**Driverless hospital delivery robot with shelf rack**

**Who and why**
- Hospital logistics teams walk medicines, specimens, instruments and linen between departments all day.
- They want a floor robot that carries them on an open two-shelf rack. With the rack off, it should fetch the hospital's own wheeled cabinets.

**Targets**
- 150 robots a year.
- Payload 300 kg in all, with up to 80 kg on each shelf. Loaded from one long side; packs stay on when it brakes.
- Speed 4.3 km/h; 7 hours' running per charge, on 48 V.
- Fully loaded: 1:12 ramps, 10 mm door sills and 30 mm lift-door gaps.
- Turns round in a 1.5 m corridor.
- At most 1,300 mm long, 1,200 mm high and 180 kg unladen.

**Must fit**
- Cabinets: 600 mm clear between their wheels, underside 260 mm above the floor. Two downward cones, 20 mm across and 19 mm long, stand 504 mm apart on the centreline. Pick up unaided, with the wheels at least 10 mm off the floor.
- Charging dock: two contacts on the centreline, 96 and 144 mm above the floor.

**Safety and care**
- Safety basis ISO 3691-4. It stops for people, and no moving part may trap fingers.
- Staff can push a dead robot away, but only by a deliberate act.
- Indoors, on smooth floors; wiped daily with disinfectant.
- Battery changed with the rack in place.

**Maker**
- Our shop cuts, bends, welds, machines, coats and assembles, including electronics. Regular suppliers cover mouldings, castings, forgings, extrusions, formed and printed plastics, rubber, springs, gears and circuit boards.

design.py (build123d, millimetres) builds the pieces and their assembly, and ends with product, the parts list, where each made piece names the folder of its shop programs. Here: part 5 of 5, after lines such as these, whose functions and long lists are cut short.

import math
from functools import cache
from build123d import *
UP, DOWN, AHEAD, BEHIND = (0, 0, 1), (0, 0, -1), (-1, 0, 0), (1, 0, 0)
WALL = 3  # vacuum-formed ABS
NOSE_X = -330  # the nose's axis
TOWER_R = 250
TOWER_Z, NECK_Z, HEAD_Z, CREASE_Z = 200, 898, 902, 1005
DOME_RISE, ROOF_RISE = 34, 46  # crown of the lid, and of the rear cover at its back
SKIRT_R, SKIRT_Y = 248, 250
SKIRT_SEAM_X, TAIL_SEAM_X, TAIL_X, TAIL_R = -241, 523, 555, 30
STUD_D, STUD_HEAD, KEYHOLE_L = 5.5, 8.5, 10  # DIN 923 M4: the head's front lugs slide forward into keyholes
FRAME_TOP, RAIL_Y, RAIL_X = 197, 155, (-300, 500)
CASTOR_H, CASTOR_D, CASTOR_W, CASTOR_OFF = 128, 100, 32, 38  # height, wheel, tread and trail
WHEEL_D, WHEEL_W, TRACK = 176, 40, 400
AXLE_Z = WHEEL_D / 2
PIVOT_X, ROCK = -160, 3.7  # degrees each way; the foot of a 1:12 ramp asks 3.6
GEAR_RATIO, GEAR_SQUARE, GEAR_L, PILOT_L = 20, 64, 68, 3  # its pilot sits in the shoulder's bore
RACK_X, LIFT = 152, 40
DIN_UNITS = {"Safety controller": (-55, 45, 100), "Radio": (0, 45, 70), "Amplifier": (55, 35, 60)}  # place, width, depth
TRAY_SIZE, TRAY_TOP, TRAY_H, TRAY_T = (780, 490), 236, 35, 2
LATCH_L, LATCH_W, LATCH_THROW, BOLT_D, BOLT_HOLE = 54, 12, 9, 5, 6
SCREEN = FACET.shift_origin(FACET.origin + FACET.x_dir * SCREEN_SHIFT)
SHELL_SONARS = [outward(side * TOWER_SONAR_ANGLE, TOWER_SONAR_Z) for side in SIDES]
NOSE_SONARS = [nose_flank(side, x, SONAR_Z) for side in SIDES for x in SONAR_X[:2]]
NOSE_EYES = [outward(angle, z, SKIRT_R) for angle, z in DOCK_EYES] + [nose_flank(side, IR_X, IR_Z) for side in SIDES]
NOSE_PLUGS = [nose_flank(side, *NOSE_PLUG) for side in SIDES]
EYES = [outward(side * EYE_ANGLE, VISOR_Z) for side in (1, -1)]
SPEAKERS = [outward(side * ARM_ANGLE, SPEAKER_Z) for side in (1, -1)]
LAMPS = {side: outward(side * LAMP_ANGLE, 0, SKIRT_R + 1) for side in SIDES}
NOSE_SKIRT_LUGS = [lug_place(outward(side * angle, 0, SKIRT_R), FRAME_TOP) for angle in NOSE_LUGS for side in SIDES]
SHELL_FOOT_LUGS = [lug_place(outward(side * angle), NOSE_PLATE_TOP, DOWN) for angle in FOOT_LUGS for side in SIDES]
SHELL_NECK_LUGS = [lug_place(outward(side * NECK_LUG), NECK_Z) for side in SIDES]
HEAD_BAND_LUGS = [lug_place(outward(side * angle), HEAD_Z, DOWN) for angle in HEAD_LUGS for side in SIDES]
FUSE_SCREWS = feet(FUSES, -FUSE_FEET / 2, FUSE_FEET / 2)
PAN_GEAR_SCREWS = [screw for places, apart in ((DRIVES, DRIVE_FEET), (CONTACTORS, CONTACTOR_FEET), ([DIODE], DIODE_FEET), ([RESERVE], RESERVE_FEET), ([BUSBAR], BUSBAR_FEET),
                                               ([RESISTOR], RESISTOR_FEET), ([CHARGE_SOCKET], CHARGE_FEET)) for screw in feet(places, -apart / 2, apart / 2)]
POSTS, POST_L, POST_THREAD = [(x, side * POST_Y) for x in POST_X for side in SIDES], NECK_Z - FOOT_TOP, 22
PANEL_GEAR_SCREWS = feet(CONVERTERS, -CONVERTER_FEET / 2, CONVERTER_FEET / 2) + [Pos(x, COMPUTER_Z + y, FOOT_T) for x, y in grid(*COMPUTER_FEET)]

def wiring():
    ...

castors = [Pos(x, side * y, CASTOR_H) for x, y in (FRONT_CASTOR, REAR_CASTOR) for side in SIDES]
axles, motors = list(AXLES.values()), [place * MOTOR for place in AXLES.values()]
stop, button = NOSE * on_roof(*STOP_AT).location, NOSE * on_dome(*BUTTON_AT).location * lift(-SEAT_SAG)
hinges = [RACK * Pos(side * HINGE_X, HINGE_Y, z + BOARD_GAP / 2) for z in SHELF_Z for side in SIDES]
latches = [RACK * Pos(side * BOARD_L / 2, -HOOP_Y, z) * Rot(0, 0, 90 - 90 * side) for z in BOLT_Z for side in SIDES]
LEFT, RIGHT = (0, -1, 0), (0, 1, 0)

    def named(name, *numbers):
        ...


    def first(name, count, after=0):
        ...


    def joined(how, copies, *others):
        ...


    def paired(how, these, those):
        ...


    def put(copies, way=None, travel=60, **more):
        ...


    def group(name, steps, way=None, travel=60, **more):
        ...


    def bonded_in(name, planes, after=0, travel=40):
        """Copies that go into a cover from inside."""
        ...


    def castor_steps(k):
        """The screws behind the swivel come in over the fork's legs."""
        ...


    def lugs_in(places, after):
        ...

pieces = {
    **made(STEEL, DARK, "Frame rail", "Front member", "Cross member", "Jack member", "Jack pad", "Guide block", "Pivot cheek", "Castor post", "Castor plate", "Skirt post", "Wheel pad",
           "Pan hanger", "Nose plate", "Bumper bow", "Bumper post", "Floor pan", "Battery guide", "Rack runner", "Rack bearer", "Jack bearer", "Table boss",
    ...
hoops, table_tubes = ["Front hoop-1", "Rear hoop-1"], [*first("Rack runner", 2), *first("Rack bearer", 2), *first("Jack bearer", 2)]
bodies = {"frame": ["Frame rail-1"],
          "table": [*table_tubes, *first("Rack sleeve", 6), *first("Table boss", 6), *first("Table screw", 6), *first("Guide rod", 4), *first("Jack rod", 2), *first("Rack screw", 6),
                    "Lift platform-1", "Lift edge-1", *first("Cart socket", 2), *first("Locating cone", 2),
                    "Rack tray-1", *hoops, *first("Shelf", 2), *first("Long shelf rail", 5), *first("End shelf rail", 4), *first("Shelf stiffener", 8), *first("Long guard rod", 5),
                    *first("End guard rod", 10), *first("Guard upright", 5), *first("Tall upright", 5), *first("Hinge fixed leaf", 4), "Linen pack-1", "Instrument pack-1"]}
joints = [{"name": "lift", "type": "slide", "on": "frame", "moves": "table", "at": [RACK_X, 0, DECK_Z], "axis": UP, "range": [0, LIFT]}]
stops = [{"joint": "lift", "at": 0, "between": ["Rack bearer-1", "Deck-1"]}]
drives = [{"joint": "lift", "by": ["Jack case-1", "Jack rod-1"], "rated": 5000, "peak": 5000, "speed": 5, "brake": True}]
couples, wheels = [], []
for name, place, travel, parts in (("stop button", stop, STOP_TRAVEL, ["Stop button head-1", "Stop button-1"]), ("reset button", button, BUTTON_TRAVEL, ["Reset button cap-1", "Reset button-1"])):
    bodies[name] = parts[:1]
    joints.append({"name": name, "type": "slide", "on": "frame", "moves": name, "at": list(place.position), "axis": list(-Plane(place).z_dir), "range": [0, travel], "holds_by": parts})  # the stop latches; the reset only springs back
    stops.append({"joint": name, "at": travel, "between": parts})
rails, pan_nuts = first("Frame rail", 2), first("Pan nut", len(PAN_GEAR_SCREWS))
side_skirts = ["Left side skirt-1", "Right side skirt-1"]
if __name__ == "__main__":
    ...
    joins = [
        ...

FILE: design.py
        *paired("weld", first("Castor post", 2) + first("Pan hanger", 4, 2) + first("Wheel pad", 2) + first("Guide block", 4) + named("Pivot cheek", 1, 3, 2, 4) + named("Skirt post", 1, 3, 2, 4, 7, 8), rails * 11),
        *joined("weld", first("Pan hanger", 2), "Front member-1"), *joined("weld", first("Skirt post", 2, 4), "Cross member-2"), *joined("weld", first("Battery sleeve", 2), rails[0]),
        *joined("weld", first("Castor post", 2), "Castor plate-1"), *paired("weld", first("Jack pad", 2), first("Jack member", 2)),
        *paired("weld", first("Skirt stay", 4), first("Guide block", 4)), ["Switch bracket-1", "Castor plate-1", "weld"],
        *joined("weld", first("Bumper post", 4), "Nose plate-1", "Bumper bow-1"), *joined("weld", first("Battery guide", 2), "Floor pan-1"),
        *paired("press", first("Guide bush", 8), first("Guide block", 4) * 2), *paired("glue", first("Buffer", 4), ["Wheel pad-1", rails[0], "Wheel pad-2", rails[1]]),
        *joined("press", pan_nuts, "Floor pan-1"), *joined("press", first("Dowel", 2), "Nose plate-1"), ["Bumper-1", "Bumper bow-1", "glue"],
        *paired("press", first("Cable bush", 3), ["Foot plate-1", "Foot plate-1", "Top plate-1"]), ["Deck grommet-1", "Deck-1", "press"], ["Charge plug-1", "Charge socket-1", "snap"],
        *joined("clamp", [name + "-1" for name in DIN_UNITS], "Mounting rail-1"),  # each by its own spring clip
        # Covers: acrylic adhesive; the lugs are bonded in a jig that has the frame's holes. Sensors and cameras are bedded in silicone, which peels for a change, and the skirt rails in an elastic adhesive
        *paired("glue", first("Cover lug", 14), ["Nose skirt-1"] * 4 + ["Tower shell-1"] * 6 + ["Head band-1"] * 4),
        *paired("press", first("Lug insert", 10), first("Cover lug", 10, 4)),  # knurled, and melted in
        *paired("glue", first("Skirt tongue", 2) + first("Cover plug", 6), side_skirts + ["Nose skirt-1"] * 2 + side_skirts + ["Tail cover-1"] * 2), ["Roof gasket-1", "Rear cover-1", "glue"],
        *paired("glue", first("Skirt rail", 2), side_skirts), ["Drawer plug-1", "Rear cover-1", "glue"],
        *paired("glue", first("Ultrasonic sensor", 12), ["Nose skirt-1"] * 4 + ["Left side skirt-1"] * 2 + ["Right side skirt-1"] * 2 + ["Tail cover-1"] * 2 + ["Tower shell-1"] * 2),
        *paired("glue", first("Infrared sensor", 10), ["Nose skirt-1"] * 8 + ["Deck-1"] * 2),
        *paired("glue", first("Camera", 2), ["Tower shell-1", "Head band-1"]),
        *joined("glue", ["Left lamp bezel-1", "Right lamp bezel-1", "Contact block-1"], "Nose skirt-1"), *joined("glue", first("Isolator cup", 2), "Tail cover-1"),
        *joined("glue", "Left lamp bezel-1", "Left lamp lens-1", "Front LED strip-1"), *joined("glue", "Right lamp bezel-1", "Right lamp lens-1", "Front LED strip-2"),
        *joined("glue", "Left rear bezel-1", "Tail cover-1", "Rear lens-1", "Rear LED strip-1"), *joined("glue", "Right rear bezel-1", "Tail cover-1", "Rear lens-2", "Rear LED strip-2"),
        *joined("glue", ["Left arm panel-1", "Right arm panel-1", "Camera window-1", *first("Slot liner", 2), *first("Speaker ring", 2)], "Tower shell-1"),
        *joined("glue", "Face frame-1", "Head band-1", "Visor-1", "Face display-1"), *joined("glue", first("Eye ring", 2), "Visor-1"),
        *joined("glue", "Head lid-1", "Head band-1", "Screen bezel-1"),
        # Table: MIG welded; the seams of sleeves and bosses are dressed flush, and the platform is stitched on from below
        *joined("weld", table_tubes[2:], *table_tubes[:2]),
        *paired("weld", first("Rack sleeve", 6), table_tubes[:2] * 2 + table_tubes[2:4]),
        *paired("weld", first("Table boss", 6), table_tubes[:2] * 2 + table_tubes[4:]),
        *paired("weld", first("Cart socket", 2), table_tubes[4:]), *joined("weld", "Lift platform-1", *table_tubes), ["Lift edge-1", "Lift platform-1", "glue"],
        # Rack: TIG welded, with the rods, hinges and bolts tacked on
        *joined("weld", hoops + first("Locating cone", 2), "Rack tray-1"),
        *joined("weld", first("Shelf", 2) + first("Long guard rod", 5), *hoops),
        *paired("weld", first("End guard rod", 10), hoops * 5),
        *joined("weld", first("Shelf stiffener", 4) + first("Hinge fixed leaf", 2), "Shelf-1"), *joined("weld", first("Shelf stiffener", 4, 4) + first("Hinge fixed leaf", 2, 2), "Shelf-2"),
        *paired("weld", first("Long shelf rail", 4) + first("End shelf rail", 4), named("Shelf", 1, 1, 2, 2) * 2),
        *joined("weld", first("Long shelf rail", 5), *hoops), *paired("weld", first("End shelf rail", 4), hoops * 2),
        *joined("weld", first("Shelf stiffener", 4), *first("Long shelf rail", 2)), *joined("weld", first("Shelf stiffener", 4, 4), *first("Long shelf rail", 2, 2)),
        *joined("weld", first("Tall upright", 3), "Long shelf rail-2", *named("Long guard rod", 1, 2, 5)),
        *joined("weld", first("Guard upright", 3), "Long shelf rail-4", *first("Long guard rod", 2, 2)),
        *joined("weld", "Tall upright-4", "End shelf rail-1", *named("End guard rod", 1, 3, 9)), *joined("weld", "Tall upright-5", "End shelf rail-2", *named("End guard rod", 2, 4, 10)),
        *joined("weld", "Guard upright-4", "End shelf rail-3", *named("End guard rod", 5, 7)), *joined("weld", "Guard upright-5", "End shelf rail-4", *named("End guard rod", 6, 8)),
        *paired("weld", first("Hinge moving leaf", 4) + first("Latch case", 4), named("Side board", 1, 1, 2, 2) * 2),
        *joined("rests", ["Linen pack-1", "Instrument pack-1"], "Shelf-2"),
    ]
    modules = []

    for k, side, name in ((1, -1, "left"), (2, 1, "right")):
        one = lambda *names: [f"{piece}-{k}" for piece in names]
        two, four = (lambda piece: first(piece, 2, 2 * k - 2)), (lambda piece: first(piece, 4, 4 * k - 4))
        out, inward, centre = (0, side, 0), (0, -side, 0), [0, side * TRACK / 2, AXLE_Z]
        rocker, plugs, motor_parts = name + " rocker", first("Motor plug", 3, 3 * k - 3), one("Motor stator", "Motor brake", "Motor encoder")
        bodies[rocker] = [*one("Wheel carrier", "Castor arm", "Castor top", "Outer spacer", "Bearing cap", "Shaft seal", "Gearbox case"), *motor_parts, *plugs,
                          *two("Pivot bush"), *two("Arm screw"), *two("Bearing outer ring"), *four("Castor screw"), *four("Gearbox screw"), *four("Motor screw")]
        bodies[name + " wheel"] = [*one("Axle", "Inner spacer", "Circlip", "Gearbox output", "Wheel core", "Tyre", "Wheel washer", "Wheel screw"), *two("Bearing inner ring"), *two("Parallel key")]
        bodies[name + " rotor"] = one("Motor rotor", "Gearbox input", "Set screw")
        joints += [
            {"name": name + " suspension", "type": "hinge", "on": "frame", "moves": rocker, "at": [PIVOT_X, side * RAIL_Y, AXLE_Z], "axis": LEFT, "range": [-ROCK, ROCK], "holds_by": "load"},
            {"name": name + " wheel", "type": "hinge", "on": rocker, "moves": name + " wheel", "at": centre, "axis": LEFT},
            {"name": name + " rotor", "type": "hinge", "on": rocker, "moves": name + " rotor", "at": list(motors[k - 1].position), "axis": BEHIND},
        ]
        stops += [{"joint": name + " suspension", "at": at, "between": [part, buffer]} for at, part, buffer in zip((ROCK, -ROCK), one("Wheel carrier", "Castor arm"), two("Buffer"))]
        couples.append({"follows": name + " rotor", "drive": name + " wheel", "ratio": GEAR_RATIO, "between": one("Gearbox input", "Gearbox output"), "unit": True})
        drives.append({"joint": name + " wheel", "by": one("Motor stator", "Motor rotor"), "rated": 23, "peak": 60, "speed": 900, "brake": True})
        wheels.append([name + " wheel", f"Tyre-{k}"])
        # The outer rings slide into their H7 seat and are shut in by shoulder, spacer and cap
        joins += [*joined("press", two("Pivot bush"), *one("Wheel carrier")), *paired("snap", plugs, motor_parts), *joined("press", two("Bearing inner ring") + two("Parallel key"), *one("Axle")),
                  [*one("Shaft seal", "Bearing cap"), "press"], [*one("Circlip", "Axle"), "snap"], [*one("Tyre", "Wheel core"), "overmould"]]
        bearing = lambda n: [two("Bearing inner ring")[n], two("Bearing outer ring")[n]]
        modules += group(name + " drive", [
            put(one("Wheel carrier")), put(two("Pivot bush")[0], inward, 20), put(two("Pivot bush")[1], out, 20),
            *group(name + " axle", [put(one("Axle")), put(bearing(1), inward, 110), put(one("Inner spacer"), inward, 100), put(one("Outer spacer"), inward, 100),
                                    put(bearing(0), inward, 90), put(one("Circlip"), inward, 70), put(two("Parallel key")[0], BEHIND, 20)], out, 120),
            *group(name + " cap", [put(one("Bearing cap")), put(one("Shaft seal"), out, 20)], out, 60),
            *group(name + " gearmotor", [put(one("Gearbox case", "Gearbox input", "Gearbox output")), put(motor_parts + one("Motor rotor"), AHEAD, 50), put(four("Motor screw"), AHEAD, 20),
                                         put(one("Set screw"), out, 40), put(plugs, UP, 20)], inward, 70), put(four("Gearbox screw"), out, 80),
            put(two("Parallel key")[1], BEHIND, 20),
            *group(name + " wheel", [put(one("Wheel core")), put(one("Tyre"), in_place="poured")], out, 60),  # pressed and vulcanised on the core
            put(one("Wheel washer"), out, 20), put(one("Wheel screw"), out, 30), put(one("Castor arm"), UP, 20), put(two("Arm screw"), UP, 30), *castor_steps(k)], DOWN, 180)
        modules += [put(one("Pivot pin"), out, 70), put(two("Pivot screw"), out, 20)]
    for k, (place, on) in enumerate(zip(castors, ("left rocker", "right rocker", "frame", "frame")), 1):
        bodies[f"castor fork {k}"], bodies[f"castor wheel {k}"] = [f"Castor fork-{k}"], [f"Castor wheel-{k}"]
        joints += [{"name": f"castor swivel {k}", "type": "hinge", "on": on, "moves": f"castor fork {k}", "at": list(place.position), "axis": UP},
                   {"name": f"castor roll {k}", "type": "hinge", "on": f"castor fork {k}", "moves": f"castor wheel {k}", "at": list(place.position + Vector(CASTOR_OFF, 0, CASTOR_D / 2 - CASTOR_H)), "axis": LEFT}]
        wheels.append([f"castor roll {k}", f"Castor wheel-{k}"])
    for k, name in enumerate(("lower", "upper"), 1):
        bolts = {f"{name} {end} bolt": 2 * k - 1 + n for n, end in enumerate(("front", "rear"))}
        bodies[name + " board"] = [f"Side board-{k}", *named("Hinge moving leaf", *bolts.values()), *named("Latch case", *bolts.values())]
        joints.append({"name": name + " board", "type": "hinge", "on": "table", "moves": name + " board", "at": list(hinges[2 * k - 2].position), "axis": BEHIND, "range": [0, 190],
                       "after": {bolt: LATCH_THROW for bolt in bolts}, "holds_by": [f"Latch bolt-{2 * k - 1}", hoops[0]]})
        stops.append({"joint": name + " board", "at": 190, "between": [f"Side board-{k}", f"Shelf-{k}"]})
        for (bolt, n), way in zip(bolts.items(), (BEHIND, AHEAD)):
            bodies[bolt] = [f"Latch bolt-{n}"]
            joints.append({"name": bolt, "type": "slide", "on": name + " board", "moves": bolt, "at": list(latches[n - 1].position), "axis": way, "range": [0, LATCH_THROW],
                           "holds_by": [f"Latch bolt-{n}", f"Latch case-{n}"]})
            stops += [{"joint": bolt, "at": at, "between": [f"Latch bolt-{n}", f"Latch case-{n}"]} for at in (0, LATCH_THROW)]

    def side_skirt_steps(k, side, name):
        """Its tongue goes behind the nose skirt, and its rear end swings in."""
        inward, swing = (0, -side, 0), {"at": [SKIRT_SEAM_X, side * (SKIRT_Y - WALL), 0], "axis": UP, "angle": 3 * side}
        return [*group(name + " skirt", [put(side_skirts[k - 1]), put([f"Skirt tongue-{k}", f"Skirt rail-{k}", f"Cover plug-{k + 2}", *first("Ultrasonic sensor", 2, 2 + 2 * k)], inward)],
                       turn=swing, path=[[12, 0.7 * side, 0], [0, 80 * side, 0]]),
                put(first("Skirt screw", 2, 2 * k - 2), (0, side, 0), 20)]

    def lamp_steps(k, name, plane):
        return group(name + " lamp", [put(f"{name.title()} lamp bezel-1"), put(f"{name.title()} lamp lens-1", plane.z_dir, 20), put(f"Front LED strip-{k}", -plane.z_dir, 20)], -plane.z_dir, 40)

    def rear_lamp_steps(k, side, name):
        return group(name + " rear lamp", [put(f"{name.title()} rear bezel-1"), put(f"Rear lens-{k}", (0.7, 0.7 * side, 0), 30), put(f"Rear LED strip-{k}", (-0.7, -0.7 * side, 0), 30)], AHEAD, 80)

    def shelf_steps(k):
        return [put(f"Shelf-{k}"), put(first("Long shelf rail", 2, 2 * k - 2) + first("End shelf rail", 2, 2 * k - 2), DOWN), put(first("Shelf stiffener", 4, 4 * k - 4), DOWN)]

    def board_steps(k):
        bolts = (2 * k - 1, 2 * k)
        return [*(put([f"Hinge fixed leaf-{n}", f"Hinge moving leaf-{n}"], LEFT, 40) for n in bolts), put(f"Side board-{k}", path=[[0, 0, 5], [0, -60, 0]]),
                *(put([f"Latch case-{n}", f"Latch bolt-{n}"], path=[[way, 0, 0], [0, 0, 30]]) for n, way in zip(bolts, (15, -15)))]

    lid_up, button_up, stop_up = SCREEN.z_dir, Plane(button).z_dir, Plane(stop).z_dir
    order = [
        put("Frame rail-1"), put(["Front member-1", "Cross member-2", *first("Jack member", 2)], RIGHT), put("Frame rail-2", RIGHT), put("Cross member-1", AHEAD), put(first("Pan hanger", 6), DOWN, 170),
        put(first("Wheel pad", 2) + first("Jack pad", 2) + first("Castor post", 2) + first("Pivot cheek", 4) + first("Guide block", 4), DOWN), put("Castor plate-1", DOWN, 100), put("Nose plate-1", UP),
        put(named("Skirt post", 1, 2, 7) + first("Battery sleeve", 2), LEFT, 80), put(named("Skirt post", 3, 4, 8), RIGHT, 80), put(first("Skirt post", 2, 4), BEHIND, 80),
        put([*first("Bumper post", 4), *first("Skirt stay", 4), "Switch bracket-1"], DOWN), put("Bumper bow-1", AHEAD),
        put(first("Guide bush", 4) + first("Buffer", 4), DOWN, 20), put(first("Guide bush", 4, 4) + first("Dowel", 2), UP),
        put(["Cable clip-1", "Main fuse-1", "Charge fuse-1", "Branch fuse-1"], UP, 100), put("Clip washer-1", UP, 10), put(["Clip screw-1", *first("Fuse screw", len(FUSE_SCREWS))], UP, 15),
        put(["Isolator-1", "Brake release-1"], AHEAD), put(named("Panel nut", 1, 4), BEHIND, 40),
        *castor_steps(3), *castor_steps(4),
        *(put([f"Jack case-{k}", f"Jack rod-{k}"], DOWN) for k in (1, 2)), put(first("Jack screw", 8), DOWN, 20), *modules,
        *group("floor", [put("Floor pan-1"), put(first("Battery guide", 2), UP), put(pan_nuts, DOWN, 20),
                         put([*first("Servo drive", 2), *first("Contactor", 2), "Precharge resistor-1", "Charging diode-1", "Charge socket-1", "Release battery-1", "Busbar-1"], UP),
                         put(first("Pan gear screw", len(PAN_GEAR_SCREWS)), UP, 20)], DOWN, 120),
        put(first("Pan screw", 6), DOWN, 20), put("Battery-1", LEFT, 480), put(first("Battery screw", 2), LEFT, 20),
        *group("deck", [put("Deck-1"), put(first("Infrared sensor", 2, 8), DOWN, 20), put("Deck grommet-1", UP, 10)], UP, 60), put(first("Deck screw", 6), UP, 20),
        *group("tower", [
            put("Foot plate-1"), put(first("Cable bush", 2), UP, 30), put(first("Tower post", 2), UP), put(first("Post foot screw", 2), DOWN, 30),
            put(named("Slot nut", 1, 2, 5, 6), UP, POST_L), put(named("Slot nut", 3, 4, 7, 8), UP, POST_L),
            *group("panel", [put("Gear panel-1"), put(["Converter 24 V-1", "Converter 12 V-1", "Computer-1", "Mounting rail-1"], BEHIND),
                             put(first("Panel gear screw", len(PANEL_GEAR_SCREWS)) + first("Rail screw", 2), BEHIND, 20), *(put(name + "-1", RIGHT, 220) for name in DIN_UNITS),
                             put(first("Standoff", 8), BEHIND, 20), put(["Power board-1", "Control board-1"], BEHIND, 20), put(first("Board screw", 8), BEHIND, 20)], BEHIND, 60),
            put(first("Panel screw", 4), BEHIND, 20),
            *group("scanner", [put("Sensor bracket-1"), put("Laser scanner-1", DOWN), put(first("Sensor screw", 4), UP, 20)], AHEAD, 60),
            *group("depth camera", [put("Sensor bracket-2"), put("Depth camera-1", DOWN), put(first("Sensor screw", 2, 4), UP, 20)], AHEAD, 60),
            put(first("Groove screw", 4), AHEAD, 20), put(first("Tower post", 2, 2), UP), put(first("Post foot screw", 2, 2), DOWN, 30),
            put(first("Slot nut", 2, 8), UP, POST_L), put(first("Slot nut", 2, 10), UP, POST_L),
            put("Top plate-1", UP), put([*first("Post top screw", 4), "Cable bush-3", *first("Antenna", 2), "Drawer socket-1"], UP, 30), put(first("Drawer screw", 2), UP, 20),
            put(first("Antenna nut", 2), DOWN, 12), put(first("Drawer nut", 2), DOWN, 20)], UP, 60),
        put(first("Foot screw", 4), path=[[0, 0, 20], [-200, 0, 0]]), put(first("Foot screw", 4, 4), path=[[0, 0, 20], [200, 0, 0]]),
        *group("table", [put("Rack bearer-1"), put(first("Rack runner", 2), BEHIND), put("Rack bearer-2", BEHIND), put(first("Jack bearer", 2), UP),
                         put(first("Rack sleeve", 6) + first("Table boss", 6) + first("Cart socket", 2), UP), put("Lift platform-1", UP), put("Lift edge-1", DOWN),
                         put(first("Guide rod", 4), DOWN), put(first("Table screw", 4), UP)], UP, 140),
        put(first("Table screw", 2, 4), UP),
        *group("nose skirt", [put("Nose skirt-1"), *lamp_steps(1, "left", LAMPS[1]), *lamp_steps(2, "right", LAMPS[-1]), *lugs_in(NOSE_SKIRT_LUGS, 0),
                              *bonded_in("Ultrasonic sensor", NOSE_SONARS), *bonded_in("Cover plug", NOSE_PLUGS), put("Contact block-1", BEHIND), *bonded_in("Infrared sensor", NOSE_EYES),
                              put(first("Charging strip", 2), AHEAD, 30), put(first("Contact sleeve", 4), BEHIND, 20), *(put([f"Ring terminal-{k}", f"Terminal sleeve-{k}"], BEHIND, 20) for k in (1, 2)),
                              put(first("Terminal washer", 2), BEHIND, 20), put(first("Terminal screw", 2) + first("Strip screw", 2), BEHIND, 25)], AHEAD, 360),
        put(first("Lug washer", 4), DOWN, 10), put(first("Lug screw", 4), DOWN, 45), put("Charge plug-1", AHEAD, 20), put("Bumper-1", AHEAD, 200),
        *group("tail", [put("Tail cover-1"), *rear_lamp_steps(1, -1, "left"), *rear_lamp_steps(2, 1, "right"),
                        put([*first("Cover plug", 2, 4), *first("Ultrasonic sensor", 2, 8), *first("Isolator cup", 2)], AHEAD)], BEHIND, 90),
        put(first("Skirt screw", 2, 4), BEHIND, 20), *side_skirt_steps(1, -1, "left"), *side_skirt_steps(2, 1, "right"),
        *group("shell", [put("Tower shell-1"), *lugs_in(SHELL_FOOT_LUGS + SHELL_NECK_LUGS, 4), put(first("Lug insert", 4), DOWN, 10),
                         put(first("Lug insert", 2, 4), UP, 10), put("Camera window-1", AHEAD, 20),
                         put("Slot liner-1", BEHIND, 280), put("Slot liner-2", BEHIND, 280), *bonded_in("Ultrasonic sensor", SHELL_SONARS, 10), put("Camera-1", BEHIND, 30),
                         *bonded_in("Speaker ring", SPEAKERS), *bonded_in("Speaker", SPEAKERS), *(put(first("Speaker screw", 4, 4 * k), -p.z_dir, 15) for k, p in enumerate(SPEAKERS)),
                         put("Left arm panel-1", SPEAKERS[0].z_dir, 20), put("Right arm panel-1", SPEAKERS[1].z_dir, 20)], AHEAD, 380),
        put(first("Shell screw", 4), DOWN, 200), put(first("Head screw", 2), UP, 20),
        *group("head", [put("Head band-1"), put("Face frame-1", BEHIND), put("Visor-1", AHEAD, 30), *(put(f"Eye ring-{k}", p.z_dir, 15) for k, p in enumerate(EYES, 1)),
                        *bonded_in("Eye board", EYES), *(put(first("Small screw", 2, 2 * k), -p.z_dir, 15) for k, p in enumerate(EYES)),
                        put(["Face display-1", "Camera-2"], BEHIND, 30), *lugs_in(HEAD_BAND_LUGS, 10), put(first("Lug insert", 4, 6), DOWN, 10), put(first("Head stud", 2), DOWN, 10),
                        *group("lid", [put("Head lid-1"), put("Screen bezel-1", -lid_up), put("Touchscreen-1", -lid_up), put(first("Small screw", 4, 4), -lid_up, 15),
                                       put(["Reset button-1", "Reset button cap-1"], button_up, 50), put("Panel nut-2", -button_up, 40)], UP, 60)], path=[[KEYHOLE_L, 0, 0], [0, 0, 120]]),
        put(first("Head screw", 2, 2), path=[[0, 0, -60], [300, 0, 0]]),
        *group("rear cover", [put("Rear cover-1"), put(["Roof gasket-1", "Drawer plug-1"], AHEAD, 20), put(["Stop button-1", "Stop button head-1"], stop_up), put("Panel nut-3", -stop_up, 50),
                              *(put([f"Fan frame-{k}", f"Fan rotor-{k}"], AHEAD) for k in (1, 2)), put(first("Fan screw", 8), BEHIND, 20),
                              put(named("Fan nut", 1, 2, 5, 6), path=[[-6, 0, 0], [0, -20, 0]]), put(named("Fan nut", 3, 4, 7, 8), path=[[-6, 0, 0], [0, 20, 0]])], UP, 860),
        put(first("Groove screw", 4, 4), BEHIND, 20),
        *group("rack", [
            *group("upper shelf", shelf_steps(2), UP, 10), put(hoops, UP, 600),
            *group("lower shelf", shelf_steps(1), DOWN, 200),
            put("Rack tray-1", DOWN, 60), put(first("Locating cone", 2), DOWN, 20), put("Long shelf rail-5", LEFT, 30),
            put(first("Long guard rod", 5), RIGHT, 30), put(named("End guard rod", 1, 3, 5, 7, 9), AHEAD, 30), put(named("End guard rod", 2, 4, 6, 8, 10), BEHIND, 30),
            put(first("Guard upright", 3), path=[[0, 0, 30], [0, -480, 0]]), put("Guard upright-4", path=[[0, 0, 30], [30, 0, 0], [0, -300, 0]]),
            put("Guard upright-5", path=[[0, 0, 30], [-30, 0, 0], [0, -300, 0]]), put(first("Tall upright", 3), path=[[0, 0, 160], [0, -480, 0]]),
            put("Tall upright-4", path=[[0, 0, 160], [30, 0, 0], [0, -300, 0]]), put("Tall upright-5", path=[[0, 0, 160], [-30, 0, 0], [0, -300, 0]]),
            *board_steps(1), *board_steps(2)], UP, 60),
        put(first("Rack screw", 6), UP, 200),
        put(["Linen pack-1", "Instrument pack-1"], UP, 200),
    ]

    product = {
        "name": "Hospital delivery robot with shelf rack",
        "yearly": 150,
        "pieces": pieces, "bodies": bodies, "joins": joins, "joints": joints, "stops": stops, "couples": couples, "drives": drives,
        "rolls": {"along": AHEAD, "wheels": wheels},
        "tools": [{"on": "Rack tray-1", "at": [RACK_X, 0, TRAY_TOP], "payload_kg": 300}],
        "carries": [{"on": ["Rack tray-1"], "newtons": 1670}, {"on": ["Shelf-1"], "newtons": 785}, {"on": ["Shelf-2"], "newtons": 785}],  # 330 kg in all
        # 48 V, 60 A: battery, 40 A fuse, isolator, then two contactors in series to both servo drives (12 A each, 36 A peak), and back by the busbar, on single cores of 6 mm2.
        #   A 47 ohm resistor bridges the second contactor, which closes a second after the first, when the drives' capacitors are full.
        #   Each drive feeds its motor, reads its encoder and lifts its brake (24 V, 0.3 A), by three cables that arch from the rocker.
        #   Each also passes fused 48 V (1.5 A), CAN and safe torque off on to one jack, so that every stop cuts the lift too.
        # Charging, 20 A: strips, plug, ideal diode and a 30 A fuse to the isolator's battery stud, and back by the busbar. The open isolator parts the robot from battery and charger alike,
        #   and the battery still charges, flat or not, with no logic running. The strips are dead off the dock.
        # 48 V, 5 A: from the isolator through a 10 A fuse to the power board, which fuses both converters.
        # 24 V, 5 A: converter to control board. It drives fans, eye boards and the four lamps, and feeds scanner, safety controller, the drives' logic and brakes, and through them the release battery's charger.
        #   It reads the ultrasonic, docking and cart sensors on a left and a right bus of five cores (24 V, ground, A, B, lamps); by CAN it commands drives and jacks, and reads the battery's charge and temperature.
        #   The CAN bus ends in 120 ohm on this board and in the rear jack, whose terminator alone is switched on.
        # 12 V, 8 A: converter to computer, which feeds and reads touchscreen, face display, depth camera, both cameras, radio and amplifier; the amplifier drives both speakers.
        # Safety controller: it reads both encoders through the drives, and picks the scanner's field by speed and turn, down to one for docking at under 0.1 m/s.
        #   The scanner is never muted: the docking field follows the dock's outline, reaches 30 beyond the shell everywhere else, and the drives are held to 6 N m each (140 N in all).
        #   The bumper is no guard against what stands upright; it finds a foot or a low thing under the scanner's plane.
        #   Protective stop (scanner): the drives ramp down, then safe torque off acts on them and on the jacks, and the brakes close at rest. The contactors stay shut, and the robot goes on 2 s after the field is clear.
        #   The lift runs only while the robot stands. Its edge takes the jacks' torque off within 0.5 mm, and until it is clear they may only rise.
        #   Emergency stop (stop button's first two contacts, bumper, the release key's opening contact): the drives brake at once, and at rest, or after 0.6 s at most, safe torque off and both contactors cut them.
        #   Only this stop waits for the reset button, and only if both mirror contacts report open.
        # Brake release, 24 V, 0.6 A: release battery, key switch in the tail, the stop button's third contact and the reset button's second, all in series, to both brakes, and back by the drives' black leads.
        #   The brakes lift only with the key turned and the stop button out, and only while the reset button is held down. This needs neither battery nor isolator.
        # Covers: the switches stay on the frame; the rear cover's plug parts as it is lifted; the nose skirt has a plug for its charging cores; side skirts and tail cover have service loops.
        "cables": wiring(),
        "order": order,
        "show": [{"light": True, "move": {"lift": LIFT}, "seconds": 1.2},
                 {"move": {"roll": 900}, "seconds": 2.5},
                 {"move": {"lift": 0}, "seconds": 1},
                 {"move": {"upper front bolt": LATCH_THROW, "upper rear bolt": LATCH_THROW, "lower front bolt": LATCH_THROW, "lower rear bolt": LATCH_THROW}, "seconds": 0.5},
                 {"move": {"upper board": 180, "lower board": 180}, "seconds": 1.3}],
        "spec": {"size": [TAIL_X - NOSE_X + TOWER_R, 2 * TOWER_R, CREASE_Z + ROOF_RISE], "volts": 48, "run_hours": 7,
                 "grams": 138900},
    }
